To the design office,

We look after the wiring of small shops and houses at the ends of overhead lines, where lightning surges destroy equipment every summer. We need a lockable single-phase surge protection box, for indoor walls beside the customer's distribution board. We expect to fit 3,000 a year.

The supply is 220 V, 50 Hz, with line, neutral and earth. It can sit at 300 V for long spells, and the fault current is up to 5 kA. The box should take repeated 20 kA surges and a single 40 kA surge (8/20 µs), and meet IEC 61643-11 as a type 2 device. Equipment behind it withstands 2.5 kV, so no more than that may remain at its supply terminals at 20 kA. It must not leak current to earth in normal use, because that upsets our residual-current devices. Standing consumption should stay under 1.5 W.

Protection wears out. When it does, it must take itself off the supply without starting a fire, and the customer must be able to see from outside, with the box locked, that the supply is on and the protection is sound. We want to change the worn parts without cutting off the customer.

Up to three cables, each up to 20 mm across, come in from below, with copper conductors of 6 to 16 mm². Our fitters carry 4 mm wall screws with heads up to 8 mm, and one person hangs the box alone. Please keep it under 4 kg and within 260 mm wide, 340 mm high and 105 mm deep when shut. The door should open to at least 120°. With it open, a 12 mm test finger must reach nothing live.

The rooms are dry and reach 40 °C.

Regards,
Network maintenance

# The design

**What the surge asks for**

An 8/20 µs surge of 40 kA carries about 40,000² × 12.5 µs = 20,000 A²s. That hardly warms a short 6 mm² copper lead. Lead length matters more. At 20 kA the current rises by about 2.5 kA/µs, and a wire has about 1 µH per metre, so every 100 mm adds some 250 V to what the customer's equipment sees. Short leads therefore govern the layout.

Breaker and module are wired across the supply, so beyond the breaker's lower terminals they carry surges but no load current.

**Where the surge goes**

Varistors from line and neutral to earth would be simple, but varistors leak, and more so as they age. I put one varistor between line and neutral, and a gas discharge tube between neutral and earth. The tube blocks completely at mains voltage, so nothing leaks to earth.

The varistor is a 34 mm square type for 320 V AC and 40 kA, which clears the 300 V supply. At 20 kA it leaves about 1.5 kV (1.8 × 320 ÷ 385), where a 385 V type would leave 1.8 kV. The tube is rated at 60 kA, with a 1.5 kV impulse sparkover.

**Letting a worn varistor go**

A worn varistor heats up long before it draws enough current to trip a breaker. A thermal fuse in series would have to carry 40 kA. Instead, a phosphor bronze strip, 8 × 0.5 mm, is soldered to the varistor's pad with tin-bismuth that melts at 138 °C. A 40 kA surge warms the strip by about 50 K (20,000 A²s × 0.13 µΩm ÷ (4 mm²)² ÷ 3.3 J/cm³K). The varistor itself takes at least 1 kJ (40 kA × 17.5 µs × 1.5 kV), or some 70 K averaged over its 30 g at 0.5 J/gK, and its ceramic gets hotter than its coat. Whether the joint stays solid from 40 °C must be worked out with both heats before release.

A strip that merely sprang away could leave an arc burning in the gap. A slider therefore pushes a 1 mm plastic blade under it. Each of its two springs has a rate of 0.125 N/mm (0.4 mm wire, 4.1 mm mean diameter, 26 coils). Compressed from 45 to 24.5 mm, the pair pushes with 5.1 N. After 12 mm of travel 2.1 N remains. Spread over the 8 × 4.4 mm of flat joint, the cocked load is 0.15 N/mm². Whether the solder creeps under it over years at 40 °C is still to be tested.

Holder and slider are glass-filled, flame-retardant PBT, which stays stiff above the solder's melting point. A mica lid closes the track. The slider does not reset: a tripped module is replaced.

**Two lamps behind a locked door**

One lamp lies across the supply behind the breaker. The other lies across the varistor, after the thermal joint, so a trip puts it out however the varistor has failed. Each LED sits in a diode bridge between two 68 kΩ, 2 W resistors. The pair of lamps takes 2 × 220² ÷ 136,000 = 0.71 W.

The lamp board stands on 38 mm polyamide pillars above the varistor. That brings the LEDs to 5.5 mm holes in the inner cover, directly behind matching holes in the door.

**Stacking for short leads**

A two-pole 32 A, 6 kA breaker isolates the module for service and backs up the thermal joint against a shorted varistor. It snaps onto a 35 × 7.5 mm rail.

Breaker and module could sit side by side: 174 mm of cover and flanges plus 36 mm of breaker fits within 260 mm. But the breaker's upper terminals would then face the roof, and the leads would have to turn back to the board. I put the board above the breaker, with its pads over the upper terminals. The line and neutral leads are 60 mm each and the earth lead is 74 mm. The customer's wires enter the lower terminals, with about 50 mm between breaker and floor for bending them.

The breaker also sets the depth. At rest its handle reaches about 85 mm from the wall, and the inside of the door lies at about 89 mm.

**A cabinet in three pieces**

A plastic box would need a large mould for 3,000 a year, and would not contain a burning part as steel does. I use 1 mm steel, laser cut, folded and powder coated.

Folding all four walls from one blank would trap the punch under the inward front frame. The body is therefore one folded section forming back, sides, side frames and lips. Roof and floor are welded into its ends. The opening is 196 × 266 mm, enough for the 174 × 215 mm mounting plate to go in fully equipped.

Four keyholes lie above and below that plate, so the fitter hangs the box without dismantling it. Their 9 mm eyes pass the 8 mm heads.

**Hinges at the corner**

A hinge pin 5 mm inside the cabinet's outline would drive the door's edge into the frame after about 5°. The pins sit 0.25 mm outside the side wall, with the knuckles sunk in notches. The door then swings 182°, until it meets the side.

A quarter-turn cam lock pulls the door onto the frame. The 10 mm lip stands inside the door's 17 mm depth, and in a dry room that serves without a gasket. The door is punched and embossed, because the clear overlay lies in a shallow recess. Its panel also has four further lamp-sized holes, a window and two 5 mm holes, all under the overlay.

**Fingers and earth**

A folded steel cover encloses the boards. Its lead slots are open towards the plate, so it lifts off with the leads in place. Rubber edging narrows them to 8 mm.

An M5 stud clinched into the back takes the module's earth lead and two lugs for the customer's earth wire, as a looped wire has two ends. The second lug is turned 45° aside to clear the first. The stud also clamps the bare galvanised plate under a toothed washer. Toothed washers bond the cover through its paint.

**Order of assembly**

1. Fix nuts and stud to the body, weld in floor and roof, and coat with the earth contacts and threads masked.
2. Build the module. The slider is held cocked in a jig while the strip is soldered.
3. Fit rail, insulating sheet, breaker and module to the plate, and tighten the upper terminals.
4. Screw the plate into the cabinet, make the earth connections and fit the cover.
5. Equip the door and hang it.

**Check against the brief**

- **Size:** met. About 233 × 302 × 93 mm over hinges, grommets and lock.
- **Mass:** met at 3.4 kg, of which the sheet steel is about 2.9 kg: body 1.0, roof and floor 0.3, door 0.7, plate 0.45, cover 0.45.
- **Door:** met, 182°. There is no stay. Pushing at the free edge works on the hinges with a lever of about 14 to 1 (230 ÷ 16.7 mm), so a hard shove bends them. The door needs a stay that stops it beyond 120° but short of the side.
- **300 V supply:** met by the 320 V varistor. Each lamp resistor then takes 0.33 W of its 2 W.
- **Standing consumption:** met, with 0.71 W at 220 V and 1.3 W during spells at 300 V (2 × 300² ÷ 136,000). Lamp resistors of 51 kΩ would give a third more light, but take 1.8 W at 300 V (2 × 300² ÷ 102,000).
- **Earth leakage:** met, as the tube blocks.
- **40 °C room:** met. Even at 300 V the loss warms the case by only about 1.4 K (1.3 W ÷ 0.16 m² ÷ 6 W/m²K), so it needs no vents.
- **2.5 kV at 20 kA:** missed by estimate. The box alone reaches 2.4 kV: 1.5 kV at the varistor, 0.3 kV in 120 mm of lead, 0.25 kV in 100 mm of customer's wire inside the box and 0.33 kV along 130 mm of breaker. Just 50 mm of wire outside uses up the rest, before the breaker's coils add their own share. The customer's wires must loop through the breaker's lower terminals, so that the load bypasses its contacts. Without its coils that leaves 2.1 kV (1.5 + 0.3 + 0.33). A breaker whose lower terminals each take two 16 mm² wires and their load, and which with the varistor stays under 2.2 kV (2.5 − 0.3), must be found by test.
- **20 and 40 kA, IEC 61643-11:** to be tested, including whether the breaker stays latched.
- **5 kA fault:** the breaker is rated for 6 kA. The whole box with a shorted varistor is to be tested.
- **Safe end of life:** to be tested. The protection lamp does not watch the gas tube.
- **Signs visible when locked:** met for the varistor, and for the supply while the breaker is on. If it trips, both lamps go dark with the supply still on, so the supply lamp needs a fused feed from ahead of the breaker. Missed for the gas tube. No lamp can tell a dead tube from a sound one: will the buyer accept regular tests instead?
- **Service without an outage:** met for line and neutral when the module is changed, missed for a looped earth wire. The module's earth lead shares its nut with both lugs, so taking it off loosens the customer's earth while the supply is on. The lugs need a thin nut of their own, under the lead's ring terminal. At 2.7 mm it brings the stack to 24.4 mm (21.7 + 2.7) on the 25 mm stud. Changing the breaker itself needs the supply dead.
- **Test finger:** met. The widest lead opening is 8 mm, and the breaker's terminals are recessed.
- **Cables and wall screws:** met for wall screws, single wires and a looped earth wire, which takes both lugs. The grommets open to 26 mm, the breaker takes 6 to 25 mm² and each lug 6 to 16 mm². Missed for looped line and neutral wires of 16 mm², as two make 32 mm².

One more hazard: the door has no earth strap. It carries nothing electric and is earthed only through its hinges. Coated hinges are no sure earth if a loose wire touches it, so it needs a strap. The strap's length, run and fixing points have to be worked out: it must follow the door as far as the stay lets it open, and not be caught in the 6 mm between lip and door.

**Still to do**

1. Work out and draw the strap, the new surge path, the breaker that takes looped wires, the earth lugs' own nut, the door's stay and the supply lamp's feed. The model below lacks all six, and its release waits for them.
2. Before release, work out the solder joint's heat in a 40 kA surge, do the tests named above and get the buyer's answer.

design.py (build123d, millimetres) builds the pieces and their assembly, and ends with product, the parts list, where each made piece names the folder of its shop programs. Its other words: bodies: what moves as one, the first standing still; joins: how the copies of a body hold; joints: a tree, each at 0 in the pose drawn; after: joints that move first; holds_by: the pair that keeps a setting, or hand, or load; stops: copies that meet at the end of a range; springs: their two ends; order: each copy with the way it comes from, and how far; show: about six seconds of the product at work; stands: false if it is held, hung or bolted down; mounted: what a wall, door or bench holds; bends: pressed aside as the other moves; yearly: how many are made in a year; spec: the ratings, loads, sizes and flows of such a product; tools: tool points with their payload; harnesses: wires and cables with their ends, holds and runs, cut to length. Part 1 of 2:

FILE: design.py
"""The 1+1 circuit of IEC 60364-5-53: a varistor with a thermal disconnector from L to N, a gas discharge tube from N to PE."""
from math import atan, cos, degrees, radians, sin, tan

from build123d import *

# Pieces are drawn as the installer sees them: x to the right, y up, z out of the wall.

# Sheet work
T, BEND_R, SEAM, RELIEF = 1, 1, 0.2, 2.5
BEND = BEND_R + T
M3_HOLE, M4_HOLE, M5_HOLE = 3.4, 4.5, 5.3
WASHER_T, M4_STAR_T, M5_STAR_T, CONICAL_T = 1, 0.5, 0.6, 1.2

# Cabinet
W, H, DEPTH, FRAME, LIP = 230, 300, 73, 17, 10
KEYHOLES = [(x, y) for x in (-85, 85) for y in (-124, 121)]  # for 4 mm wall screws
KEYHOLE_D, KEYHOLE_RISE = 9, 7
GROMMET_XS, GROMMET_Z = (-51, 9, 49), 35
GROMMET_D, GROMMET_RIM, GROMMET_HOLE = 35, 1.5, 30
MIDDLE = H / 2 + GROMMET_RIM

# Butt hinges, flat side forward: one leaf lies on the frame, the other inside the door's wall, the knuckle in a notch
HINGE_YS, HINGE_LEN, LEAF_W, LEAF_T, CURL = (-87, 87), 26, 12.5, 1.2, 280
KNUCKLE, KNUCKLE_PLAY, KNUCKLE_ROOT, ROOT_R = 11.5, 0.2, 2.8, 0.3
PIN_D, PIN_BORE = 2.5, 2.6
PIN_OUT = PIN_D / 2 - T  # the open door meets the body with its outer edge, well away from the pins
PIN_X, PIN_Z = -W / 2 - PIN_OUT, DEPTH - PIN_BORE / 2
LEAF_HOLE_X, LEAF_HOLE_PITCH = 8, 15
HINGE_SCREWS = [(PIN_X + LEAF_HOLE_X, y + s * LEAF_HOLE_PITCH / 2) for y in HINGE_YS for s in (-1, 1)]
HINGE_NOTCH, NOTCH_IN, NOTCH_DEEP, CLINCH_HOLE = 30, 2.8, 4.5, 4.2  # clinch nuts

# Door
DOOR_DEPTH, RETURN, DOOR_OPEN = 17, 9, 97
DOOR_GAP = 0.4  # for two coats of powder and the scatter of the welding jig
DOOR_FACE = DEPTH + DOOR_GAP + DOOR_DEPTH
DOOR_SHUT = -DOOR_OPEN - degrees(atan(DOOR_GAP / (W - BEND)))  # the returns lie on the frame
DOOR_STOP = 180 - DOOR_OPEN + 2 * degrees(atan(PIN_OUT / (DOOR_FACE - BEND - PIN_Z)))
LAMP_X, LAMP_Y, LAMP_PITCH, LAMP_COLUMNS, LAMP_HOLE = 25, 57, 12, 18, 5.5
RECESS, RECESS_R, RECESS_DEPTH = (152, 34), 3, 1
WINDOW, WINDOW_X = (32, 15), -44
COUNTER_HOLES, COUNTER_HOLE = [(x, LAMP_Y + 3.5) for x in (-68, 68)], 5
OVERLAY_T, LABEL_T, CARD_T = 0.5, 0.2, 0.4
WARNING, WARNING_AT = (162, 29), (0, 97)
RATING, RATING_AT = (88, 62), (21, -72)
CARD, CARD_AT = (54, 70), (-56, -68)

# Cam lock, in the usual hole of 19 with flats at 16
LOCK_X, LOCK_D, LOCK_FLATS, LOCK_PLAY, LOCK_LEN, LOCK_HEAD = 86, 19, 16, 0.3, 16, 3
PLUG_D, PLUG_RIM, PLUG_SQUARE = 12.5, 15, 7
GRIP = DOOR_DEPTH + T  # bare door and frame: the cam draws them tight by their four coats of powder
CAM_T, CAM_REACH, CAM_HUB, CAM_TIP, CAM_LEAD_IN = 2, 26.5, 16, 12, 0.8

# Mounting plate, rail and earth stud
PLATE, PLATE_T, PLATE_R, PLATE_Y = (174, 215), 1.5, 3, 1
PLATE_BACK, STANDOFF_D, PILOT_D, COLLAR_H = 6, 10, 6, 1.4
PLATE_FACE = PLATE_BACK + PLATE_T
SCREW_XS, SCREW_INSET = (-80, 80), 12.5
LOWER_SCREWS = [(x, PLATE_Y - PLATE[1] / 2 + SCREW_INSET) for x in SCREW_XS]
UPPER_SCREWS = [(x, PLATE_Y + PLATE[1] / 2 - SCREW_INSET) for x in SCREW_XS]
SPARE_HOLES = [(-37.5, -29), (-20.5, -29)]
SERIAL, SERIAL_AT = (35, 14), (63, -59)
RAIL_W, RAIL_H, RAIL_TROUGH, RAIL_SLOT, RAIL_R = 35, 7.5, 27, (15, 5.3), 0.8  # IEC 60715 top-hat rail
RAIL_X, RAIL_Y, RAIL_LEN, RAIL_PITCH = 11, -59, 56, 46
RAIL_SCREWS = [(RAIL_X + s * RAIL_PITCH / 2, RAIL_Y) for s in (-1, 1)]
RAIL_FACE = PLATE_FACE + RAIL_H
STUD, STUD_D, STUD_LEN, STUD_HOLE, NUT_H = (-51, RAIL_Y), 5, 25, 6, 4.7
LUG_Z = PLATE_FACE + M5_STAR_T + NUT_H
LUG_T, LUG_EYE, LUG_NECK, LUG_LEN, LUG_BARREL, LUG_W, LUG_H = 1, 12, 6, 21, 7, 10, 7
RING_T, SLEEVE_FROM, SLEEVE_TO, SLEEVE_AXIS = 1, 8, 22, 2.8

# Cover
COVER, COVER_DEPTH, COVER_Y = (142, 122), 75, 47.5
COVER_SCREWS = [(x, PLATE_Y) for x in SCREW_XS]
FLANGE_HOLE, LEAD_SLOT, LEAD_SLOT_DEPTH, EDGING_LEG, EDGING_WALL = 5, 10, 38, 3, 1

# Breaker: DIN 43880 modular device, measured from the rail's face
BREAKER_X, POLE, BREAKER_H, SHOULDER, NOSE_H, NOSE, FOOT = 13, 18, 78, 42, 45, 63, 5
POLE_XS = (BREAKER_X - POLE / 2, BREAKER_X + POLE / 2)
FOOT_RECESS, FOOT_SLOT, FOOT_LAP, CATCH_W, CATCH_LEN = 35.3, 1.2, 1.6, 10, 25
TERMINAL_Y, TERMINAL_Z, TERMINAL_SEAT, TERMINAL_DEPTH = 32.5, 22, 39, 10
PIVOT_Y, PIVOT_Z, DRUM_R, DRUM_W, THROW = -10, 58.5, 7.5, 10, 84

# Boards, with places measured from the main board's middle
BOARD, BOARD_T, BOARD_Y, BOARD_HOLE = (126, 96), 1.6, 48, 3.5
BOARD_HOLES = [(x, y) for x in (-57, 57) for y in (-42, 42)]
SPACERS, SPACER_D, SPACER_LEN = [(x, BOARD_Y + y) for x, y in BOARD_HOLES], 5.4, 10
BOARD_BACK = PLATE_BACK + SPACER_LEN
BOARD_FACE = BOARD_BACK + BOARD_T
INSULATOR, INSULATOR_T = (134, 106), 0.5
LEAD_Y = -27
LEAD_PADS = {"N": (POLE_XS[0], LEAD_Y), "L": (POLE_XS[1], LEAD_Y), "PE": (STUD[0], LEAD_Y)}
LEAD_HOLE, WIRE_HOLE, WIRE_PITCH, MAIN_WIRES, LAMP_WIRES = 4.4, 1.6, 7, (-18.5, 41), (0, 21)
LAMP_NETS = ["GUARD_N", "POWER_N", "POWER_L", "GUARD_L"]
TAB_W, TAB_T, TAB_SLOT, PIN_END = 8, 0.5, (8.8, 0.8), -3.5
LAMP_BOARD, LAMP_BOARD_RISE, PILLAR_LEN = (56, 38), 6, 38  # the lamps' tips stand in the cover's holes

# Gas discharge tube between N and PE
TUBE_AT, TUBE_D, TUBE_LEN, TUBE_AXIS = (-24, LEAD_Y), 20, 10, 11
TUBE_PITCH = TUBE_LEN + TAB_T

# Varistor between L and N with its thermal disconnector, behind the lamps
MODULE = (LAMP_X, LAMP_Y - BOARD_Y)
VARISTOR, VARISTOR_T, ELECTRODE_Z = 36, 6, 1.25  # 37 and 6.8 at most over the coat
PAD, PAD_Y, PAD_TOP, PREFORM_T = (10, 5), 10.5, 7.8, 0.2
TAB_X, TAB_Y, SENSE_W, SENSE_HOLE = -24.5, 11, 1, 1.4
ROOM, POCKET, WALL, DRAFT = 38, 7, 1.5, 1
BARREL, BORE, BLADE_T, SLIDER_PLAY, TRIP = 7, 4.8, 1, 0.3, 12
DECK = POCKET + WALL
HOLDER_H = DECK + BARREL + SLIDER_PLAY
BOSS_X, BOSS_D, BOSS_HOLE, LID_T, LID_EAR = 23, 7, 3.7, 1, 10
BOSS_HOLES = [(MODULE[0] + s * BOSS_X, MODULE[1]) for s in (-1, 1)]
LID_FACE = BOARD_FACE + HOLDER_H + LID_T
BLADE_FRONT = ROOM / 2 - TRIP
STRIP_W, STRIP_T, STRIP_RISE, STRIP_ROOT, STRIP_FREE = 8, 0.5, 2.3, -25, 5
STRIP_FOOT = PAD_TOP + PREFORM_T
SPRING_D, SPRING_WIRE, SPRING_COILS, SPRING_FREE = 4.5, 0.4, 26, 45
SPRING_X, SPRING_LEN = (ROOM - BARREL) / 2 - SLIDER_PLAY, ROOM - TRIP - WALL
SPRING_Z = BOARD_FACE + DECK + BARREL / 2

ON_BASE = (Align.CENTER, Align.CENTER, Align.MIN)
UNDER = (Align.CENTER, Align.CENTER, Align.MAX)


def bent(points, t=T, r=BEND_R):
    """Section of sheet that is folded along a middle line."""
    points = [Vector(p) for p in points]
    with BuildLine() as middle:
        here = points[0]
        for corner, after in zip(points[1:], points[2:]):
            way_in, way_out = (corner - here).normalized(), (after - corner).normalized()
            setback = (r + t / 2) * tan(radians(way_in.get_angle(way_out) / 2))
            leg = Line(here, corner - way_in * setback)
            here = corner + way_out * setback
            TangentArc(leg @ 1, here, tangent=way_in)
        Line(here, points[-1])
    with BuildSketch() as section:
        for side in (Side.LEFT, Side.RIGHT):
            add(Face(middle.wire().offset_2d(t / 2, side=side)))
    return section.sketch


def tray(w, h, side, end):
    """A face on z = 0 with four walls folded back; side and end go on from a wall's middle line."""
    with BuildPart() as part:
        Box(w - 2 * RELIEF, h - 2 * RELIEF, T, align=UNDER)
        for plane, across, half, path in ((Plane.XZ, w, h / 2, side), (Plane.YZ, h, w / 2 - T - SEAM, end)):
            wall = (across - T) / 2
            line = [(across / 2 - RELIEF, -T / 2), (wall, -T / 2), *[(wall + u, z) for u, z in path]]
            for s in (-1, 1):
                extrude(plane * bent([(s * u, z) for u, z in line]), half, both=True)
        with GridLocations(w, h, 2, 2):
            Box(2 * RELIEF, 2 * RELIEF, 2 * RELIEF, mode=Mode.SUBTRACT)  # corner reliefs
    return part.part


def make_body():
    side, lip = (W - T) / 2, W / 2 - FRAME + T / 2
    half = [(side, T / 2), (side, DEPTH - T / 2), (lip, DEPTH - T / 2), (lip, DEPTH + LIP)]
    with BuildPart() as body:
        extrude(Plane.XZ * bent([(-x, z) for x, z in reversed(half)] + half), H / 2, both=True)
        with Locations((0, 0, DEPTH - T)), GridLocations(0, H, 1, 2):  # the lips end at the opening
            Box(W - 2 * (FRAME - RELIEF), 2 * FRAME, 2 * LIP, align=ON_BASE, mode=Mode.SUBTRACT)
        with BuildSketch():
            with Locations(KEYHOLES):
                Circle(KEYHOLE_D / 2)
                with Locations((0, KEYHOLE_RISE / 2)):
                    SlotCenterToCenter(KEYHOLE_RISE, M4_HOLE, rotation=90)
            with Locations(LOWER_SCREWS + UPPER_SCREWS):
                Circle((PILOT_D + SEAM) / 2)
            with Locations(STUD):
                Circle(STUD_D / 2)
        extrude(amount=T, mode=Mode.SUBTRACT)
        with Locations([(-W / 2, y, DEPTH) for y in HINGE_YS]):
            Box(2 * NOTCH_IN, HINGE_NOTCH, 2 * NOTCH_DEEP, mode=Mode.SUBTRACT)
        with Locations([(x, y, DEPTH) for x, y in HINGE_SCREWS]):
            Hole(CLINCH_HOLE / 2, T)
    return body.part


def make_roof():
    """Closes the body from y = 0 inward, and carries the frame and lip of its side."""
    frame_w, inside = W - 2 * (FRAME - RELIEF + SEAM), FRAME - T / 2
    with BuildPart() as roof:
        with BuildSketch(Plane.XZ):
            with Locations((0, (DEPTH - SEAM) / 2)):
                RectangleRounded(W - 2 * (T + SEAM), DEPTH - 2 * T - SEAM, BEND_R)
            with Locations((0, DEPTH)):
                Rectangle(frame_w + 3 * T, 2 * (BEND + T), mode=Mode.SUBTRACT)
        extrude(amount=-T)
        line = [(T / 2, DEPTH - BEND - T), (T / 2, DEPTH - T / 2), (inside, DEPTH - T / 2), (inside, DEPTH + LIP)]
        extrude(Plane.YZ * bent(line), frame_w / 2, both=True)
        with Locations((0, FRAME, DEPTH)), GridLocations(W, 0, 2, 1):  # its lip goes between those of the body
            Box(2 * (FRAME + SEAM), 2 * RELIEF, 2 * LIP, mode=Mode.SUBTRACT)
    return roof.part


def make_floor():
    with BuildPart() as floor:
        add(make_roof())
        with BuildSketch(Plane.XZ):
            with Locations([(x, GROMMET_Z) for x in GROMMET_XS]):
                Circle(GROMMET_HOLE / 2)
        extrude(amount=-T, mode=Mode.SUBTRACT)
    return floor.part


def make_door():
    # Corner seams, reliefs and slits are TIG-welded shut and dressed with the hinges; drawn as bent
    edge = [(0, T / 2 - DOOR_DEPTH), (T / 2 - RETURN, T / 2 - DOOR_DEPTH)]
    with BuildPart() as door:
        add(tray(W, H, edge, [(0, RELIEF - DOOR_DEPTH)]))
        for s in (-1, 1):  # the upper and lower returns lie between the upright ones
            line = [(s * ((H - T) / 2 + u), z) for u, z in [(0, RELIEF - DOOR_DEPTH), *edge]]
            extrude(Plane.YZ * bent(line), W / 2 - RETURN - SEAM, both=True)
            with BuildSketch(Plane.YZ.offset(-W / 2), Plane.YZ.offset(W / 2)):  # slits for a short punch
                with Locations(Location((s * (H / 2 - BEND), -BEND), 180 - s * 45)):
                    Triangle(A=45, b=RELIEF, c=RELIEF, align=(Align.CENTER, Align.MAX))
            extrude(amount=RETURN + T, both=True, mode=Mode.SUBTRACT)
        for z, mode in ((-T, Mode.ADD), (0, Mode.SUBTRACT)):  # embossed recess for the overlay
            for level, grow in ((z, RECESS_DEPTH), (z - RECESS_DEPTH, 0)):
                with BuildSketch(Plane(origin=(0, LAMP_Y, level))):
                    RectangleRounded(RECESS[0] + 2 * grow, RECESS[1] + 2 * grow, RECESS_R + grow)
            loft(ruled=True, mode=mode)
        with BuildSketch():
            with Locations((LOCK_X, 0)):
                Circle((LOCK_D + LOCK_PLAY) / 2)
                Rectangle(LOCK_FLATS + LOCK_PLAY, 2 * LOCK_D, mode=Mode.INTERSECT)
            with Locations((LAMP_X, LAMP_Y)), GridLocations(LAMP_COLUMNS, LAMP_PITCH, 3, 2):
                Circle(LAMP_HOLE / 2)
            with Locations(COUNTER_HOLES):
                Circle(COUNTER_HOLE / 2)
            with Locations((WINDOW_X, LAMP_Y)):
                Rectangle(*WINDOW)
        extrude(amount=-T - RECESS_DEPTH, mode=Mode.SUBTRACT)
        with Locations([(-W / 2, y, -DOOR_DEPTH) for y in HINGE_YS]):  # the return is cut away for each hinge
            Box(2 * (RETURN + T), HINGE_NOTCH, 2 * RELIEF, mode=Mode.SUBTRACT)
    return door.part


def film(size, t, r=1):
    with BuildPart() as part:
        with BuildSketch():
            RectangleRounded(*size, r)
        extrude(amount=t)
    return part.part


def make_overlay():
    return film((RECESS[0] - 1, RECESS[1] - 1), OVERLAY_T, RECESS_R)


def make_warning_label():
    return film(WARNING, LABEL_T)


def make_rating_label():
    return film(RATING, LABEL_T)


def make_serial_label():
    return film(SERIAL, LABEL_T)


def make_inspection_card():
    return film(CARD, CARD_T)


def make_insulating_sheet():
    with BuildPart() as sheet:
        add(film(INSULATOR, INSULATOR_T, PLATE_R))
        with Locations(BOARD_HOLES):
            Hole(SPACER_D / 2 + SEAM)
    return sheet.part


def make_mounting_plate():
    with BuildPart() as plate:
        with BuildSketch():
            with Locations((0, PLATE_Y)):
                RectangleRounded(*PLATE, PLATE_R)
        extrude(amount=PLATE_T)
        with Locations(COVER_SCREWS + RAIL_SCREWS + SPARE_HOLES):  # collars at the back, tapped M4
            Cylinder((4 + PLATE_T) / 2, COLLAR_H, align=UNDER)
            Hole(4 / 2)
        for places, d in ((LOWER_SCREWS + UPPER_SCREWS, M4_HOLE), (SPACERS, SPACER_D), ([STUD], STUD_HOLE)):
            with Locations(places):
                Hole(d / 2)
    return plate.part


def make_cover():
    foot = T / 2 - COVER_DEPTH
    with BuildPart() as cover:
        add(tray(*COVER, [(0, foot), ((PLATE[0] - COVER[0] + T) / 2, foot)], [(0, SEAM - COVER_DEPTH)]))
        corners = cover.edges().filter_by(Axis.Z).group_by(Axis.X)
        fillet(corners[0] + corners[-1], PLATE_R)
        with Locations((LAMP_X, LAMP_Y - COVER_Y)), GridLocations(0, LAMP_PITCH, 1, 2):
            Hole(LAMP_HOLE / 2)
        with Locations([(x, y - COVER_Y) for x, y in COVER_SCREWS + UPPER_SCREWS]):
            Hole(FLANGE_HOLE / 2)
        with BuildSketch(Plane.XZ.offset(COVER[1] / 2)):
            with Locations([(x, -COVER_DEPTH) for x, _ in LEAD_PADS.values()]):
                SlotOverall(2 * LEAD_SLOT_DEPTH, LEAD_SLOT, rotation=90)
        extrude(amount=-T, mode=Mode.SUBTRACT)
    return cover.part


def make_main_board():
    with BuildPart() as board:
        with BuildSketch():
            Rectangle(*BOARD)
            with Locations(BOARD_HOLES + BOSS_HOLES):
                Circle(BOARD_HOLE / 2, mode=Mode.SUBTRACT)
            with Locations(MODULE):
                with Locations((0, STRIP_ROOT), Location((TAB_X, -TAB_Y), 90)):
                    SlotOverall(*TAB_SLOT, mode=Mode.SUBTRACT)
                with Locations((TAB_X, TAB_Y)):
                    Circle(SENSE_HOLE / 2, mode=Mode.SUBTRACT)
            with Locations(TUBE_AT), GridLocations(TUBE_PITCH, 0, 2, 1):
                SlotOverall(*TAB_SLOT, rotation=90, mode=Mode.SUBTRACT)
            with Locations(*LEAD_PADS.values()):
                Circle(LEAD_HOLE / 2, mode=Mode.SUBTRACT)
            with Locations(MAIN_WIRES), GridLocations(WIRE_PITCH, 0, 4, 1):
                Circle(WIRE_HOLE / 2, mode=Mode.SUBTRACT)
        extrude(amount=BOARD_T)
    return board.part


def make_lamp_board():
    with BuildPart() as board:
        with BuildSketch():
            with Locations((0, LAMP_BOARD_RISE)):
                Rectangle(*LAMP_BOARD)
            with GridLocations(2 * BOSS_X, 0, 2, 1):
                Circle(BOARD_HOLE / 2, mode=Mode.SUBTRACT)
            with Locations(LAMP_WIRES), GridLocations(WIRE_PITCH, 0, 4, 1):
                Circle(WIRE_HOLE / 2, mode=Mode.SUBTRACT)
        extrude(amount=BOARD_T)
    return board.part


def terminal_gaps():
    """Openings in the holder's skirt for the varistor's tab and sense lead."""
    with BuildPart() as gaps:
        with BuildSketch(), Locations((-(ROOM + WALL) / 2, 0)), GridLocations(0, 2 * TAB_Y, 1, 2):
            Rectangle(4 * WALL, TAB_W + 2)
        extrude(amount=POCKET, taper=3 * DRAFT)
    return gaps.part


def make_holder():
    """A pocket for the varistor under the deck, and the slider's track above it."""
    with BuildPart() as holder:
        with BuildSketch():
            RectangleRounded(ROOM + 2 * WALL, ROOM + 2 * WALL, 2)
        extrude(amount=HOLDER_H, taper=DRAFT)
        with BuildSketch():
            SlotCenterToCenter(2 * BOSS_X, BOSS_D)
        extrude(amount=HOLDER_H, taper=DRAFT)
        with BuildSketch():
            RectangleRounded(ROOM, ROOM, 1)
        extrude(amount=POCKET, taper=DRAFT, mode=Mode.SUBTRACT)
        fillet(holder.edges(Select.LAST).group_by(Axis.Z)[-1], WALL / 4)
        with BuildSketch(Plane.XY.offset(DECK)):
            Rectangle(ROOM, ROOM)
        extrude(amount=HOLDER_H - DECK, taper=-DRAFT, mode=Mode.SUBTRACT)
        fillet(holder.edges(Select.LAST).group_by(Axis.Z)[0].filter_by(lambda e: abs(e.center().X) > 1), WALL / 4)
        add(terminal_gaps(), mode=Mode.SUBTRACT)
        with Locations((0, PAD_Y, DECK)):  # window for the varistor's solder pad
            Box(PAD[0] + 2, PAD[1] + 2, WALL, align=UNDER, mode=Mode.SUBTRACT)
        with BuildSketch(Plane(origin=(0, -(ROOM + WALL) / 2, STRIP_FOOT + STRIP_RISE))):  # seat of the strip
            Rectangle(STRIP_W + 2 * SLIDER_PLAY, 2 * WALL)
        extrude(amount=HOLDER_H - DECK, taper=-DRAFT, mode=Mode.SUBTRACT)
        with BuildSketch(Plane.XY.offset(HOLDER_H)), GridLocations(2 * BOSS_X, 0, 2, 1):
            Circle(BOSS_HOLE / 2)
        extrude(amount=-HOLDER_H, taper=DRAFT / 2, mode=Mode.SUBTRACT)
    return holder.part


def spring_bores(depth):
    with BuildPart() as bores:
        with BuildSketch(Plane.XZ.offset(WALL)), Locations((0, BARREL / 2)), GridLocations(2 * SPRING_X, 0, 2, 1):
            Circle(BORE / 2)
        extrude(amount=depth, taper=-DRAFT / 2)
    return bores.part


def make_slider():
    """A blade with its wedge at y = 0, between two barrels that guide it and enclose the cocked springs."""
    length = ROOM - TRIP - SLIDER_PLAY
    with BuildPart() as slider:
        with BuildSketch(), Locations((0, -length / 2)), GridLocations(2 * SPRING_X, 0, 2, 1):
            Rectangle(BARREL, length)
        extrude(amount=BARREL, taper=DRAFT)
        fillet(slider.edges().filter_by(Axis.Y).group_by(Axis.Z)[-1], 3)
        with BuildSketch(Plane.YZ):
            Polygon((-length, 0), (0, 0), (0, BLADE_T / 2), (-BLADE_T / 2, BLADE_T), (-length, BLADE_T), align=None)
        extrude(amount=SPRING_X - (BARREL - BLADE_T) / 2, both=True)
        fillet(slider.edges().filter_by(Axis.Y).filter_by(lambda e: abs(e.center().Z - BLADE_T) < 0.01), BLADE_T / 3)
        add(spring_bores(length), mode=Mode.SUBTRACT)
    return slider.part


def make_holder_lid():
    with BuildPart() as lid:
        with BuildSketch() as outline:
            Rectangle(ROOM + 2 * WALL, ROOM + 2 * WALL)
            Rectangle(2 * BOSS_X + LID_EAR, LID_EAR)
            fillet(outline.vertices(), 2)
        extrude(amount=LID_T)
        with GridLocations(2 * BOSS_X, 0, 2, 1):
            Hole(M3_HOLE / 2)
    return lid.part


def make_contact_strip():
    """Stands in the board, bridges the slider, and ramps down at 45 degrees over its wedge to the solder pad."""
    foot = STRIP_FOOT + STRIP_T / 2
    knee = BLADE_FRONT + DECK + BLADE_T / 2 - foot + STRIP_T / 2 / cos(radians(45))
    line = [(STRIP_ROOT, PIN_END), (STRIP_ROOT, foot + STRIP_RISE), (knee - STRIP_RISE, foot + STRIP_RISE),
            (knee, foot), (PAD_Y + PAD[1] / 2, foot)]
    with BuildPart() as strip:
        extrude(Plane.YZ * bent(line, STRIP_T), STRIP_W / 2, both=True)
    return strip.part


def ring(bore, outside, height):
    with BuildPart() as part:
        Cylinder(outside / 2, height, align=ON_BASE)
        Hole(bore / 2)
    return part.part


def make_slider_spring():
    return ring(SPRING_D - 2 * SPRING_WIRE, SPRING_D, SPRING_LEN)


# Bought parts

def make_varistor():
    """Epoxy-coated chip. The live front electrode has a solder pad and a sense lead, the back one a tab; both leave at one edge."""
    with BuildPart() as varistor:
        add(film((VARISTOR, VARISTOR), VARISTOR_T, 3))
        with Locations((0, PAD_Y, VARISTOR_T)):
            Box(*PAD, PAD_TOP - VARISTOR_T, align=ON_BASE)
        for y, width, z in ((-TAB_Y, TAB_W, ELECTRODE_Z), (TAB_Y, SENSE_W, VARISTOR_T - ELECTRODE_Z)):
            lead = bent([(1 - VARISTOR / 2, z), (TAB_X, z), (TAB_X, PIN_END)], TAB_T, TAB_T)
            extrude(Plane.XZ.offset(-y) * lead, width / 2, both=True)
    return varistor.part


def make_gas_tube():
    """Ceramic tube along x between two electrodes, each on a shouldered tab."""
    with BuildPart() as tube:
        with Locations((0, 0, TUBE_AXIS)):
            Cylinder(TUBE_D / 2, TUBE_LEN, rotation=(0, 90, 0))
        with GridLocations(TUBE_PITCH, 0, 2, 1):
            Box(TAB_T, TAB_W + 2, TUBE_AXIS + TAB_W / 2, align=ON_BASE)
            Box(TAB_T, TAB_W, -PIN_END, align=UNDER)
    return tube.part


def leaf(bore, gaps):
    """A hinge leaf under a pin along y; gaps are the middles and lengths of what is cut from its curl."""
    r = bore / 2
    with BuildPart() as part:
        with BuildSketch(Plane.XZ):
            with BuildLine():
                inner, outer = [CenterArc((0, 0), radius, -90, -CURL) for radius in (r, r + LEAF_T)]
                Line(inner @ 1, outer @ 1)
                Polyline((0, -r), (LEAF_W, -r), (LEAF_W, -r - LEAF_T), (0, -r - LEAF_T))
            make_face()
        extrude(amount=HINGE_LEN / 2, both=True)
        with BuildSketch():
            for y, length in gaps:
                with Locations((KNUCKLE_ROOT, y)):
                    RectangleRounded(LEAF_W, length, ROOT_R, align=(Align.MAX, Align.CENTER))
        extrude(amount=KNUCKLE_ROOT, both=True, mode=Mode.SUBTRACT)
        with Locations((LEAF_HOLE_X, 0)), GridLocations(0, LEAF_HOLE_PITCH, 1, 2):
            Hole(M3_HOLE / 2)
    return part.part


def make_frame_leaf():
    return leaf(PIN_BORE, [(s * HINGE_LEN / 2, HINGE_LEN - KNUCKLE) for s in (-1, 1)])


def make_door_leaf():
    return leaf(PIN_D, [(0, KNUCKLE + 2 * KNUCKLE_PLAY)])


def make_cam():
    tip_y = CAM_TIP / 2 - CAM_REACH
    with BuildPart() as cam:
        with BuildSketch():
            with BuildLine():
                for s in (-1, 1):
                    Line((s * CAM_HUB / 2, 0), (s * CAM_TIP / 2, tip_y))
                ThreePointArc((-CAM_HUB / 2, 0), (0, CAM_HUB / 2), (CAM_HUB / 2, 0))
                ThreePointArc((-CAM_TIP / 2, tip_y), (0, -CAM_REACH), (CAM_TIP / 2, tip_y))
            make_face()
            Rectangle(PLUG_SQUARE + SEAM, PLUG_SQUARE + SEAM, mode=Mode.SUBTRACT)
        extrude(amount=-CAM_T)
        chamfer(cam.faces().sort_by(Axis.Z)[-1].outer_wire().edges(), CAM_LEAD_IN)
    return cam.part


def make_rail():
    web = (RAIL_TROUGH - T) / 2
    half = [(web, T / 2), (web, RAIL_H - T / 2), (RAIL_W / 2, RAIL_H - T / 2)]
    with BuildPart() as rail:
        extrude(Plane.YZ * bent([(-y, z) for y, z in reversed(half)] + half, r=RAIL_R), RAIL_LEN / 2, both=True)
        with BuildSketch():
            SlotOverall(*RAIL_SLOT)
            with GridLocations(RAIL_PITCH, 0, 2, 1):
                Circle(M4_HOLE / 2)
        extrude(amount=T, mode=Mode.SUBTRACT)
    return rail.part


def make_earth_lug():
    """Open-barrel lug on the M5 stud, for the installer's earth conductor."""
    wing = (LUG_W - LUG_T) / 2
    with BuildPart() as lug:
        with BuildSketch():
            Circle(LUG_EYE / 2)
            half = [(LUG_NECK / 2, -LUG_LEN), (LUG_NECK / 2, LUG_BARREL + LUG_T - LUG_LEN), (LUG_EYE / 2, 0)]
            Polygon(*half, *[(-x, y) for x, y in reversed(half)], align=None)
            Circle(M5_HOLE / 2, mode=Mode.SUBTRACT)
        extrude(amount=LUG_T)
        barrel = bent([(-wing, LUG_H), (-wing, LUG_T / 2), (wing, LUG_T / 2), (wing, LUG_H)], LUG_T)
        extrude(Plane.XZ.offset(LUG_LEN - LUG_BARREL / 2) * barrel, LUG_BARREL / 2, both=True)
    return lug.part


def make_breaker():
    top, nose, recess = BREAKER_H / 2, NOSE_H / 2, FOOT_RECESS / 2
    with BuildPart() as case:
        with BuildSketch(Plane.YZ) as side:  # DIN foot with its fixed hook above
            Polygon((-top, -FOOT), (-recess, -FOOT), (-recess, 0), (recess, 0), (recess, -FOOT_SLOT),
                    (recess - FOOT_LAP, -FOOT_SLOT), (recess - FOOT_LAP, -FOOT), (top, -FOOT), (top, SHOULDER),
                    (nose, SHOULDER), (nose, NOSE), (-nose, NOSE), (-nose, SHOULDER), (-top, SHOULDER), align=None)
            fillet(side.vertices().filter_by(lambda v: v.Y >= SHOULDER), 1.2)
            with Locations((PIVOT_Y, PIVOT_Z)):
                Circle(DRUM_R + 0.8)
        extrude(amount=POLE, both=True)
        with Locations((0, 0, SHOULDER - 0.5)), GridLocations(0, top + nose + 1, 1, 2):  # seam between the poles
            Box(0.4, top - nose + 2, NOSE, align=ON_BASE, mode=Mode.SUBTRACT)
        with Locations((0, 0, NOSE - 0.5)):
            Box(0.4, NOSE_H, DRUM_R, align=ON_BASE, mode=Mode.SUBTRACT)
        with GridLocations(POLE, 0, 2, 1):
            with Locations((0, PIVOT_Y, PIVOT_Z)):
                Cylinder(DRUM_R + 1, DRUM_W + 0.4, rotation=(0, 90, 0), mode=Mode.SUBTRACT)
            with Locations((2, 9, NOSE)):  # contact position windows
                Box(3, 2, 4, mode=Mode.SUBTRACT)
            with Locations((0, 0, TERMINAL_SEAT)), GridLocations(0, 2 * TERMINAL_Y, 1, 2):
                Cylinder(5, SHOULDER + 1 - TERMINAL_SEAT, align=ON_BASE)
                Cylinder(3.5, POLE, align=ON_BASE, mode=Mode.SUBTRACT)
                Cylinder(1.75, 8, align=UNDER, mode=Mode.SUBTRACT)
            with Locations((0, 0, TERMINAL_Z)), GridLocations(0, BREAKER_H, 1, 2):  # cages for 6 to 25 mm2
                Box(8, 2 * TERMINAL_DEPTH, 9, mode=Mode.SUBTRACT)
        with BuildSketch(Plane.YZ.offset(-POLE / 2), Plane.YZ.offset(POLE / 2)):  # sprung catches, drawn fast to the case
            with Locations((FOOT_LAP - recess, -FOOT_SLOT)):
                Polygon((-CATCH_LEN, 0), (-CATCH_LEN, -3), (-1.5, -3), (0, -0.5), (0, 0), align=None)
        extrude(amount=CATCH_W / 2, both=True)
        with Locations((0, PIVOT_Y, PIVOT_Z)):
            Cylinder(1.5, 2 * POLE, rotation=(0, 90, 0))
        with BuildSketch(Plane.YZ.offset(-POLE), Plane.YZ.offset(POLE)):  # rivets, pivot and accessory window
            with Locations((PIVOT_Y, PIVOT_Z), (-25, 39), (25, 39), (-34, 12), (34, 12)):
                Circle(1.8)
            with Locations((17, 48)):
                SlotOverall(14, 6, rotation=90)
        extrude(amount=1, both=True, mode=Mode.SUBTRACT)
    return case.part


def make_breaker_handle():
    with BuildPart() as handle:
        with BuildSketch(Plane.YZ):
            with Locations((0, 11.5)):
                RectangleRounded(6.5, 5, 1.5)
        extrude(amount=POLE - 1.5, both=True)
        with GridLocations(POLE, 0, 2, 1):
            Cylinder(DRUM_R, DRUM_W, rotation=(0, 90, 0))
            Box(DRUM_W, 4, 10, align=ON_BASE)
        with Locations((0, 0, 14)), GridLocations(12, 0, 2, 1):
            Box(4, 2, 2, mode=Mode.SUBTRACT)
        Cylinder(1.6, 2 * POLE, rotation=(0, 90, 0), mode=Mode.SUBTRACT)
    return handle.part


def make_lock_barrel():
    with BuildPart() as barrel:
        Cylinder(11.5, LOCK_HEAD, align=ON_BASE)
        chamfer(barrel.edges().sort_by(Axis.Z)[-1], 1.5)
        with BuildSketch():
            Circle(LOCK_D / 2)
            Rectangle(LOCK_FLATS, LOCK_D, mode=Mode.INTERSECT)
        extrude(amount=-LOCK_LEN)
        with Locations((0, 0, LOCK_HEAD)):
            CounterBoreHole(PLUG_D / 2 + 0.05, PLUG_RIM / 2 + 0.1, 1.5)
    return barrel.part


def make_lock_plug():
    with BuildPart() as plug:
        with Locations((0, 0, LOCK_HEAD)):
            Cylinder(PLUG_RIM / 2, 1.45, align=UNDER)
            Cylinder(PLUG_D / 2, LOCK_HEAD + GRIP, align=UNDER)
            Box(2, 7, 12, align=UNDER, mode=Mode.SUBTRACT)  # keyway
        with Locations((0, 0, -GRIP)):
            Cylinder(PLUG_RIM / 2, GRIP - LOCK_LEN - 0.1, align=ON_BASE)  # stop washer
            Box(PLUG_SQUARE, PLUG_SQUARE, CAM_T - 0.2, align=UNDER)
            Hole(4 / 2, 6.5)
    return plug.part


def make_grommet():
    with BuildPart() as grommet:
        with Locations((0, 0, T), (0, 0, -GROMMET_RIM)):
            Cylinder(GROMMET_D / 2, GROMMET_RIM, align=ON_BASE)
        Cylinder(GROMMET_HOLE / 2, T, align=ON_BASE)
        rims = grommet.edges().filter_by(GeomType.CIRCLE).sort_by(Axis.Z)
        fillet([rims[0], rims[-1]], 1)
        with Locations((0, 0, T)):
            Cylinder(GROMMET_HOLE / 2 - 2, T + GROMMET_RIM, align=UNDER, mode=Mode.SUBTRACT)
    return grommet.part


def make_edge_grommet():
    """U-section strip that lines a lead's slot in the cover; z = 0 is the slot's mouth."""
    with BuildPart() as edging:
        for wall, mode in ((EDGING_WALL, Mode.ADD), (0, Mode.SUBTRACT)):
            with BuildSketch(Plane.XZ):
                SlotOverall(2 * (LEAD_SLOT_DEPTH + EDGING_LEG), LEAD_SLOT + 2 * EDGING_LEG, rotation=90)
                SlotOverall(2 * (LEAD_SLOT_DEPTH - wall), LEAD_SLOT - 2 * wall, rotation=90, mode=Mode.SUBTRACT)
            extrude(amount=T / 2 + wall, both=True, mode=mode)
        split(bisect_by=Plane.XY.offset(SEAM))
    return edging.part


def make_ring_terminal():
    with BuildPart() as terminal:
        with BuildSketch():
            Circle(4.75)
            Rectangle(4, SLEEVE_FROM, align=(Align.CENTER, Align.MIN))
            Circle(M5_HOLE / 2, mode=Mode.SUBTRACT)
        extrude(amount=RING_T)
        with BuildSketch(Plane.XZ.offset(1 - SLEEVE_FROM)), Locations((0, SLEEVE_AXIS)):
            Circle(SLEEVE_AXIS - 0.1)
            Circle(SLEEVE_AXIS - RING_T - 0.1, mode=Mode.SUBTRACT)
        extrude(amount=-7)
    return terminal.part


def make_terminal_sleeve():
    with BuildPart() as sleeve:
        with BuildSketch():
            Polygon((2.7, SLEEVE_FROM), (3.5, SLEEVE_FROM), (3.5, 14), (3.9, 16), (3.9, SLEEVE_TO), (2.7, SLEEVE_TO), align=None)
        revolve(axis=Axis.Y)
    return sleeve.part


def screw(d, length, head_d, head_h):
    """Cross-recessed screw with a rounded head."""
    with BuildPart() as part:
        Cylinder(head_d / 2, head_h, align=ON_BASE)
        fillet(part.edges().sort_by(Axis.Z)[-1], 0.55 * head_h)
        Cylinder(d / 2, length, align=UNDER)
        with Locations((0, 0, head_h)), PolarLocations(0, 2, angular_range=180):
            Box(0.55 * head_d, d / 4, head_h, mode=Mode.SUBTRACT)
    return part.part


def make_hinge_screw():
    with BuildPart() as part:
        add(screw(3, 6, 5.2, 2.4))
        Cylinder(7 / 2, 0.7, align=ON_BASE)  # collar
    return part.part


def hexagon(bore, flats, height):
    with BuildPart() as part:
        with BuildSketch():
            RegularPolygon(flats / 2, 6, major_radius=False)
            Circle(bore / 2, mode=Mode.SUBTRACT)
        extrude(amount=height)
    return part.part


def pin(d, length):
    with BuildPart() as part:
        Cylinder(d / 2, length, align=ON_BASE)
        chamfer(part.edges().sort_by(Axis.Z)[-1], d / 10)
    return part.part


def make_clinch_nut():
    with BuildPart() as nut:
        Cylinder(6.3 / 2, 1.5, align=ON_BASE)
        Cylinder(CLINCH_HOLE / 2, 0.9, align=UNDER)
        Hole(3 / 2)
    return nut.part


def make_plate_standoff():
    """Round weld nut; its pilot finds the hole in the cabinet's back."""
    with BuildPart() as nut:
        Cylinder(STANDOFF_D / 2, PLATE_BACK - T, align=ON_BASE)
        Cylinder(PILOT_D / 2, T - SEAM, align=UNDER)
        Hole(4 / 2)
    return nut.part


def point(x, y, z):
    """The product's coordinates of a point that is right of, above and out from the middle of the back."""
    return [x, -z, MIDDLE + y]


def at(x, y, z):
    return Location(point(x, y, z), (90, 0, 0))


def on_door(x, y, z):
    """A place on the open door; z is measured from its outer face."""
    return at(PIN_X, 0, PIN_Z) * Rot(0, -DOOR_OPEN, 0) * Pos(x - PIN_X, y, DOOR_FACE - PIN_Z + z)


def copies(name, count, first=1):
    return [f"{name}-{n}" for n in range(first, first + count)]

FLIP, UPRIGHT = Rot(180, 0, 0), Rot(-90, 0, 0)
BOSSES = [(x, BOARD_Y + y) for x, y in BOSS_HOLES]
SPRINGS = [LAMP_X + s * SPRING_X for s in (-1, 1)]
RING_Z = LUG_Z + 2 * LUG_T  # above both lugs
LAMP_BACK = LID_FACE + PILLAR_LEN

if __name__ == "__main__":
    m4_short, m4_long, m4_star = screw(4, 6, 8, 3.1), screw(4, 8, 8, 3.1), ring(4.3, 8, M4_STAR_T)
    assembly = Compound(children=[
        at(0, 0, 0) * make_body(),  # Body-1
        at(0, H / 2, 0) * Rot(0, 0, 180) * make_roof(),  # Roof-1
        at(0, -H / 2, 0) * make_floor(),  # Floor-1
        *[at(x, -H / 2, GROMMET_Z) * UPRIGHT * make_grommet() for x in GROMMET_XS],  # Grommet
        *[at(*p, T) * make_plate_standoff() for p in LOWER_SCREWS + UPPER_SCREWS],  # Plate standoff
        *[at(*p, DEPTH - T) * FLIP * make_clinch_nut() for p in HINGE_SCREWS],  # Clinch nut
        *[at(PIN_X, y, PIN_Z) * FLIP * make_frame_leaf() for y in HINGE_YS],  # Frame leaf
        *[at(*p, DEPTH + LEAF_T) * make_hinge_screw() for p in HINGE_SCREWS],  # Hinge screw
        *[at(PIN_X, y - HINGE_LEN / 2, PIN_Z) * UPRIGHT * pin(PIN_D, HINGE_LEN) for y in HINGE_YS],  # Hinge pin
        *[on_door(PIN_X, y, PIN_Z - DOOR_FACE) * Rot(0, -90, 0) * make_door_leaf() for y in HINGE_YS],  # Door leaf
        on_door(0, 0, 0) * make_door(),  # Door-1
        on_door(0, LAMP_Y, -RECESS_DEPTH) * make_overlay(),  # Overlay-1
        on_door(*WARNING_AT, -T) * FLIP * make_warning_label(),  # Warning label-1
        on_door(*RATING_AT, -T) * FLIP * make_rating_label(),  # Rating label-1
        on_door(*CARD_AT, -T) * FLIP * make_inspection_card(),  # Inspection card-1
        on_door(LOCK_X, 0, 0) * make_lock_barrel(),  # Lock barrel-1
        on_door(LOCK_X, 0, 0) * make_lock_plug(),  # Lock plug-1
        on_door(LOCK_X, 0, -T) * FLIP * hexagon(LOCK_D, 22, 3),  # Lock nut-1
        on_door(LOCK_X, 0, -GRIP) * make_cam(),  # Cam-1
        on_door(LOCK_X, 0, -GRIP - CAM_T) * FLIP * ring(4.3, 12, WASHER_T),  # Cam washer-1
        on_door(LOCK_X, 0, -GRIP - CAM_T - WASHER_T) * FLIP * m4_star,  # Cam lock washer-1
        on_door(LOCK_X, 0, -GRIP - CAM_T - WASHER_T - M4_STAR_T) * FLIP * m4_long,  # Cam screw-1
        at(0, 0, PLATE_BACK) * make_mounting_plate(),  # Mounting plate-1
        *[at(*p, PLATE_FACE) * m4_short for p in LOWER_SCREWS],  # Plate screw
        at(*SERIAL_AT, PLATE_FACE) * make_serial_label(),  # Serial label-1
        at(RAIL_X, RAIL_Y, PLATE_FACE) * make_rail(),  # Rail-1
        *[at(*p, PLATE_FACE + T) * m4_short for p in RAIL_SCREWS],  # Rail screw
        at(BREAKER_X, RAIL_Y, RAIL_FACE) * make_breaker(),  # Breaker-1
        at(BREAKER_X, RAIL_Y + PIVOT_Y, RAIL_FACE + PIVOT_Z) * Rot(THROW / 2, 0, 0) * make_breaker_handle(),  # Breaker handle-1
        *[at(x, RAIL_Y + s * TERMINAL_Y, RAIL_FACE + TERMINAL_SEAT) * screw(3.5, 7, 6.5, 2.5)
          for x in POLE_XS for s in (-1, 1)],  # Breaker terminal
        at(*STUD, 0) * pin(STUD_D, STUD_LEN),  # Earth stud-1
        at(*STUD, T) * ring(M5_HOLE, 10, WASHER_T),  # Stud washer-1
        at(*STUD, T + WASHER_T) * hexagon(STUD_D, 8, PLATE_BACK - T - WASHER_T),  # Stud nut-1
        at(*STUD, PLATE_FACE) * ring(M5_HOLE, 10, M5_STAR_T),  # Toothed washer-1
        *[at(*STUD, z) * hexagon(STUD_D, 8, NUT_H) for z in (LUG_Z - NUT_H, RING_Z + RING_T + CONICAL_T)],  # Earth nut
        *[at(*STUD, LUG_Z + n * LUG_T) * Rot(0, 0, turn) * make_earth_lug() for n, turn in enumerate((0, -45))],  # Earth lug
        at(*STUD, RING_Z) * make_ring_terminal(),  # Ring terminal-1
        at(*STUD, RING_Z + SLEEVE_AXIS) * make_terminal_sleeve(),  # Terminal sleeve-1
        at(*STUD, RING_Z + RING_T) * ring(M5_HOLE, 11, CONICAL_T),  # Earth washer-1
        *[at(*p, PLATE_BACK) * ring(3, SPACER_D, SPACER_LEN) for p in SPACERS],  # Board standoff
        at(0, BOARD_Y, PLATE_FACE) * make_insulating_sheet(),  # Insulating sheet-1
        at(0, BOARD_Y, BOARD_BACK) * make_main_board(),  # Main board-1
        *[at(*p, BOARD_FACE) * screw(3, 6, 5.6, 2.4) for p in SPACERS],  # Board screw
        at(0, BOARD_Y, BOARD_FACE) * Pos(*TUBE_AT) * make_gas_tube(),  # Gas tube-1
        at(LAMP_X, LAMP_Y, BOARD_FACE) * make_varistor(),  # Varistor-1
        at(LAMP_X, LAMP_Y, BOARD_FACE) * make_holder(),  # Holder-1
        at(LAMP_X, LAMP_Y + BLADE_FRONT, BOARD_FACE + DECK) * make_slider(),  # Slider-1
        *[at(x, LAMP_Y - ROOM / 2, SPRING_Z) * UPRIGHT * make_slider_spring() for x in SPRINGS],  # Slider spring
        at(LAMP_X, LAMP_Y + PAD_Y, BOARD_FACE + PAD_TOP) * film((STRIP_W, PAD[1]), PREFORM_T),  # Solder preform-1
        at(LAMP_X, LAMP_Y, BOARD_FACE) * make_contact_strip(),  # Contact strip-1
        at(LAMP_X, LAMP_Y, LID_FACE - LID_T) * make_holder_lid(),  # Holder lid-1
        *[at(*p, BOARD_BACK) * FLIP * screw(3, 25, 5.6, 2.4) for p in BOSSES],  # Holder screw
        *[at(*p, LID_FACE) * hexagon(3, 5.5, PILLAR_LEN) for p in BOSSES],  # Pillar
        at(LAMP_X, LAMP_Y, LAMP_BACK) * make_lamp_board(),  # Lamp board-1
        *[at(*p, LAMP_BACK + BOARD_T) * screw(3, 8, 5.6, 2.4) for p in BOSSES],  # Pillar screw
        at(0, COVER_Y, PLATE_FACE + COVER_DEPTH) * make_cover(),  # Cover-1
        *[at(x, COVER_Y - (COVER[1] - T) / 2, PLATE_FACE) * make_edge_grommet() for x, _ in LEAD_PADS.values()],  # Edge grommet
        *[at(*p, PLATE_FACE + T) * m4_star for p in COVER_SCREWS],  # Cover washer
        *[at(*p, PLATE_FACE + T + M4_STAR_T) * m4_short for p in COVER_SCREWS],  # Cover screw
        *[at(*p, PLATE_FACE + T) * m4_long for p in UPPER_SCREWS],  # Upper screw
    ])

FRONT, BACK, UP, DOWN = [0, -1, 0], [0, 1, 0], [0, 0, 1], [0, 0, -1]
OUTSIDE = [-sin(radians(DOOR_OPEN)), -cos(radians(DOOR_OPEN)), 0]
INSIDE = [-v for v in OUTSIDE]
WHITE = "#eef0f4 paint"
YELLOW_ZINC = "brass"  # steel with yellow passivated zinc
BREAKER = "miniature circuit breaker 2P C32 400 V 6 kA"
LOCK = "quarter-turn wafer cam lock 19 x 16, grip 18, with two keys"
HINGE = "unplated steel butt hinge 26 x 25 x 1.2"
TERMINAL = "insulated ring terminal 6 mm2 M5"


def made(name, material, finish, **more):
    return {name: {"folder": name.lower().replace(" ", "_"), "material": material, "finish": finish, **more}}


def thread(male, d, pitch, start, end):
    return [{"male": male, "d": d, "pitch": pitch, "from": [0, 0, start], "to": [0, 0, end]}]


def put(names, way=FRONT, travel=30):
    return {"put": [names] if isinstance(names, str) else names, "from": way, "travel": travel}


def breaker_lead(net, ref, colour):
    """With the cover off, the lead's arch lets its ferrule be drawn out of the cage."""
    mouth = point(LEAD_PADS[net][0], RAIL_Y + BREAKER_H / 2 - TERMINAL_DEPTH / 2, RAIL_FACE + TERMINAL_Z)
    return {"name": f"{net} lead", "after": "Pillar screw-1",
            "ends": {"breaker": {"on": "Breaker-1", "by": "ferrule", "at": mouth, "out": UP, "after": "Board screw-1"},
                     "board": {"board": "Main board-1", "ref": ref, "out": FRONT}},
            "runs": [["breaker", 60, "board"]],
            "wires": [[net, "breaker.1", "board.1", f"6 mm2 {colour} flex", 0.005]]}


product = {
    "name": "Single-phase surge protection box",
    "yearly": 3000,
    "pieces": {
        **made("Body", "steel DC01", WHITE),
        **made("Roof", "steel DC01", WHITE),
        **made("Floor", "steel DC01", WHITE),
        **made("Door", "steel DC01", WHITE),
        **made("Overlay", "PC", "clear"),
        **made("Warning label", "polyester film", "#d5d8de plastic"),
        **made("Rating label", "polyester film", "#d5d8de plastic"),
        **made("Serial label", "polyester film", "#d5d8de plastic"),
        **made("Inspection card", "card", "white card"),
        **made("Mounting plate", "galvanised steel DX51D", "zinc steel"),
        **made("Cover", "steel DC01", "#1248d0 paint"),
        **made("Insulating sheet", "polyester film", "white plastic"),
        **made("Main board", "FR4", "green plastic"),
        **made("Lamp board", "FR4", "green plastic"),
        **made("Holder", "PBT-GF30 V0", "dark grey plastic"),
        **made("Slider", "PBT-GF30 V0", "red plastic"),
        **made("Holder lid", "mica sheet", "#b9b2a0 card"),
        **made("Contact strip", "phosphor bronze", "tin", flexible=True),
        **made("Slider spring", "stainless steel 304", "stainless steel"),
        "Varistor": {"bought": "varistor 34 mm square 320 V AC 40 kA 1.4 W with edge tabs and solder pad 7.8 above its back", "finish": "blue plastic", "grams": 30},
        "Gas tube": {"bought": "N-PE gas discharge arrester 20 x 10, 600 V 60 kA, impulse sparkover 1.5 kV, with solder tabs",
                     "finish": "white ceramic", "grams": 12},
        "Solder preform": {"bought": "solder preform Sn42Bi58 8 x 5 x 0.2, melts at 138 C", "finish": "tin"},
        "Frame leaf": {"bought": HINGE, "finish": WHITE, "material": "mild steel S235"},
        "Door leaf": {"bought": HINGE, "finish": WHITE, "material": "mild steel S235"},
        "Hinge pin": {"bought": HINGE, "finish": WHITE, "material": "mild steel S235"},
        "Rail": {"bought": "top-hat rail IEC 60715 TH35-7.5, cut to 56 and punched", "finish": "zinc steel"},
        "Earth lug": {"bought": "open-barrel copper cable lug M5 for 6 to 16 mm2", "finish": "copper", "material": "copper"},
        "Cam": {"bought": "flat lock cam, reach 26.5, 7 mm square, bevelled edge", "finish": "zinc steel"},
        "Breaker": {"bought": BREAKER, "finish": "#ecebe8 plastic", "material": "PA6 V0", "grams": 190},
        "Breaker handle": {"bought": BREAKER, "finish": "#1f74e8 plastic", "material": "PA6 V0", "grams": 4},
        "Breaker terminal": {"bought": BREAKER, "finish": "zinc steel", "grams": 1},
        "Lock barrel": {"bought": LOCK, "finish": "chrome", "material": "zinc", "threads": thread(True, LOCK_D, 1, 0, -LOCK_LEN)},
        "Lock plug": {"bought": LOCK, "finish": "chrome", "material": "zinc",
                      "threads": thread(False, 4, 0.7, 0.2 - GRIP - CAM_T, 6.5 - GRIP)},
        "Lock nut": {"bought": "panel nut M19x1", "finish": "zinc steel", "threads": thread(False, LOCK_D, 1, 0, 3)},
        "Cam washer": {"bought": "large washer ISO 7093 M4, yellow zinc", "finish": YELLOW_ZINC},
        "Cam lock washer": {"bought": "toothed lock washer DIN 6798 M4, yellow zinc", "finish": YELLOW_ZINC},
        "Cam screw": {"bought": "ISO7045 M4x8", "finish": YELLOW_ZINC},
        "Grommet": {"bought": "blind grommet 30 mm", "finish": "black rubber", "material": "rubber EPDM"},
        "Edge grommet": {"bought": "adhesive-lined grommet strip for 1 mm sheet", "finish": "black rubber", "material": "rubber EPDM"},
        "Plate standoff": {"bought": "round projection weld nut M4, 10 x 5 with pilot, unplated", "finish": WHITE,
                           "material": "cold-heading steel C10C", "threads": thread(False, 4, 0.7, PLATE_BACK - T, SEAM - T)},
        "Board standoff": {"bought": "self-clinching standoff SO-3.5M3-10, M3 with a 5.4 barrel", "finish": "zinc steel",
                           "threads": thread(False, 3, 0.5, SPACER_LEN, 0)},
        "Clinch nut": {"bought": "CLINCH M3"},
        "Hinge screw": {"bought": "cross-recessed pan head screw with collar M3x6", "finish": "nickel", "threads": thread(True, 3, 0.5, 0, -6)},
        "Plate screw": {"bought": "ISO7045 M4x6"},
        "Rail screw": {"bought": "ISO7045 M4x6"},
        "Cover screw": {"bought": "ISO7045 M4x6"},
        "Cover washer": {"bought": "toothed lock washer DIN 6798 M4", "finish": "zinc steel"},  # earths the cover through its paint
        "Upper screw": {"bought": "ISO7045 M4x8"},
        "Board screw": {"bought": "ISO7045 M3x6"},
        "Pillar screw": {"bought": "ISO7045 M3x8"},
        "Holder screw": {"bought": "ISO7045 M3x25"},
        "Pillar": {"bought": "polyamide hexagon spacer M3 x 38", "finish": "white plastic", "material": "PA6 V0",
                   "threads": thread(False, 3, 0.5, 0, PILLAR_LEN)},  # sold tapped 10 deep at each end
        "Earth stud": {"bought": "STUD M5x25"},
        "Stud washer": {"bought": "ISO7089 M5"},
        "Stud nut": {"bought": "hexagon nut DIN 934 M5", "finish": "zinc steel", "threads": thread(False, STUD_D, 0.8, 0, 4)},
        "Earth nut": {"bought": "ISO4032 M5"},
        "Earth washer": {"bought": "conical spring washer DIN 6796 M5", "finish": "zinc steel"},
        "Toothed washer": {"bought": "toothed lock washer DIN 6798 M5", "finish": "zinc steel"},
        "Ring terminal": {"bought": TERMINAL, "finish": "tin", "material": "copper"},
        "Terminal sleeve": {"bought": TERMINAL, "finish": "#d8b000 plastic", "material": "PVC"},
    },
    "bodies": {
        "cabinet": ["Body-1"],
        "door": ["Door-1", *copies("Door leaf", 2), *copies("Hinge pin", 2), "Overlay-1", "Warning label-1",
                 "Rating label-1", "Inspection card-1", "Lock barrel-1", "Lock nut-1"],
        "cam": ["Lock plug-1", "Cam-1", "Cam washer-1", "Cam lock washer-1", "Cam screw-1"],
        "handle": ["Breaker handle-1"],
        "slider": ["Slider-1"],
    },
    "joins": [
        # TIG in a jig, all round and across the frame, filling the reliefs; dressed flush before coating; beads not drawn
        *[[c, "Body-1", "weld"] for c in ("Roof-1", "Floor-1")],
        *[[c, "Body-1", "weld"] for c in copies("Plate standoff", 4)],  # projection welds
        *[[c, "Door-1", "weld"] for c in copies("Door leaf", 2)],  # TIG fillets round the leaf's three edges, before coating
        # Self-clinching parts: the sheet flows into a groove under a toothed head; they are drawn plain
        *[[c, "Body-1", "press"] for c in copies("Clinch nut", 4) + ["Earth stud-1"]],
        *[[c, "Mounting plate-1", "press"] for c in copies("Board standoff", 4)],
        *[[c, "Floor-1", "snap"] for c in copies("Grommet", 3)],
        *[[c, "Door-1", "glue"] for c in ("Overlay-1", "Warning label-1", "Rating label-1", "Inspection card-1")],
        *[[c, "Mounting plate-1", "glue"] for c in ("Serial label-1", "Insulating sheet-1")],  # self-adhesive
        *[[c, "Cover-1", "glue"] for c in copies("Edge grommet", 3)],
        ["Breaker-1", "Rail-1", "snap"],
        *[[c, "Main board-1", "solder"] for c in ("Gas tube-1", "Varistor-1", "Contact strip-1")],
        *[[c, "Solder preform-1", "solder"] for c in ("Varistor-1", "Contact strip-1")],
    ],
    "joints": [
        # The door carries nothing electric; its only path to earth is through the hinges and their masked screw seats.
        {"name": "door", "type": "hinge", "on": "cabinet", "moves": "door", "at": point(PIN_X, 0, PIN_Z), "axis": DOWN,
         "range": [DOOR_SHUT, DOOR_STOP], "holds_by": "hand"},
        {"name": "lock", "type": "hinge", "on": "door", "moves": "cam", "at": list(on_door(LOCK_X, 0, 0).position),
         "axis": OUTSIDE, "range": [0, 90], "after": {"door": DOOR_SHUT}, "holds_by": ["Lock plug-1", "Lock barrel-1"]},
        {"name": "breaker", "type": "hinge", "on": "cabinet", "moves": "handle", "axis": [-1, 0, 0], "range": [0, THROW],
         "at": point(BREAKER_X, RAIL_Y + PIVOT_Y, RAIL_FACE + PIVOT_Z), "holds_by": ["Breaker handle-1", "Breaker-1"]},
        {"name": "trip", "type": "slide", "on": "cabinet", "moves": "slider", "axis": UP, "at": point(LAMP_X, LAMP_Y, SPRING_Z),
         "range": [-SLIDER_PLAY, TRIP], "holds_by": ["Contact strip-1", "Slider-1"]},
    ],
    "stops": [
        *[{"joint": "door", "at": angle, "between": ["Door-1", "Body-1"]} for angle in (DOOR_SHUT, DOOR_STOP)],
        *[{"joint": "trip", "at": end, "between": ["Slider-1", "Holder-1"]} for end in (-SLIDER_PLAY, TRIP)],
    ],
    "bends": [["Contact strip-1", "Slider-1"]],
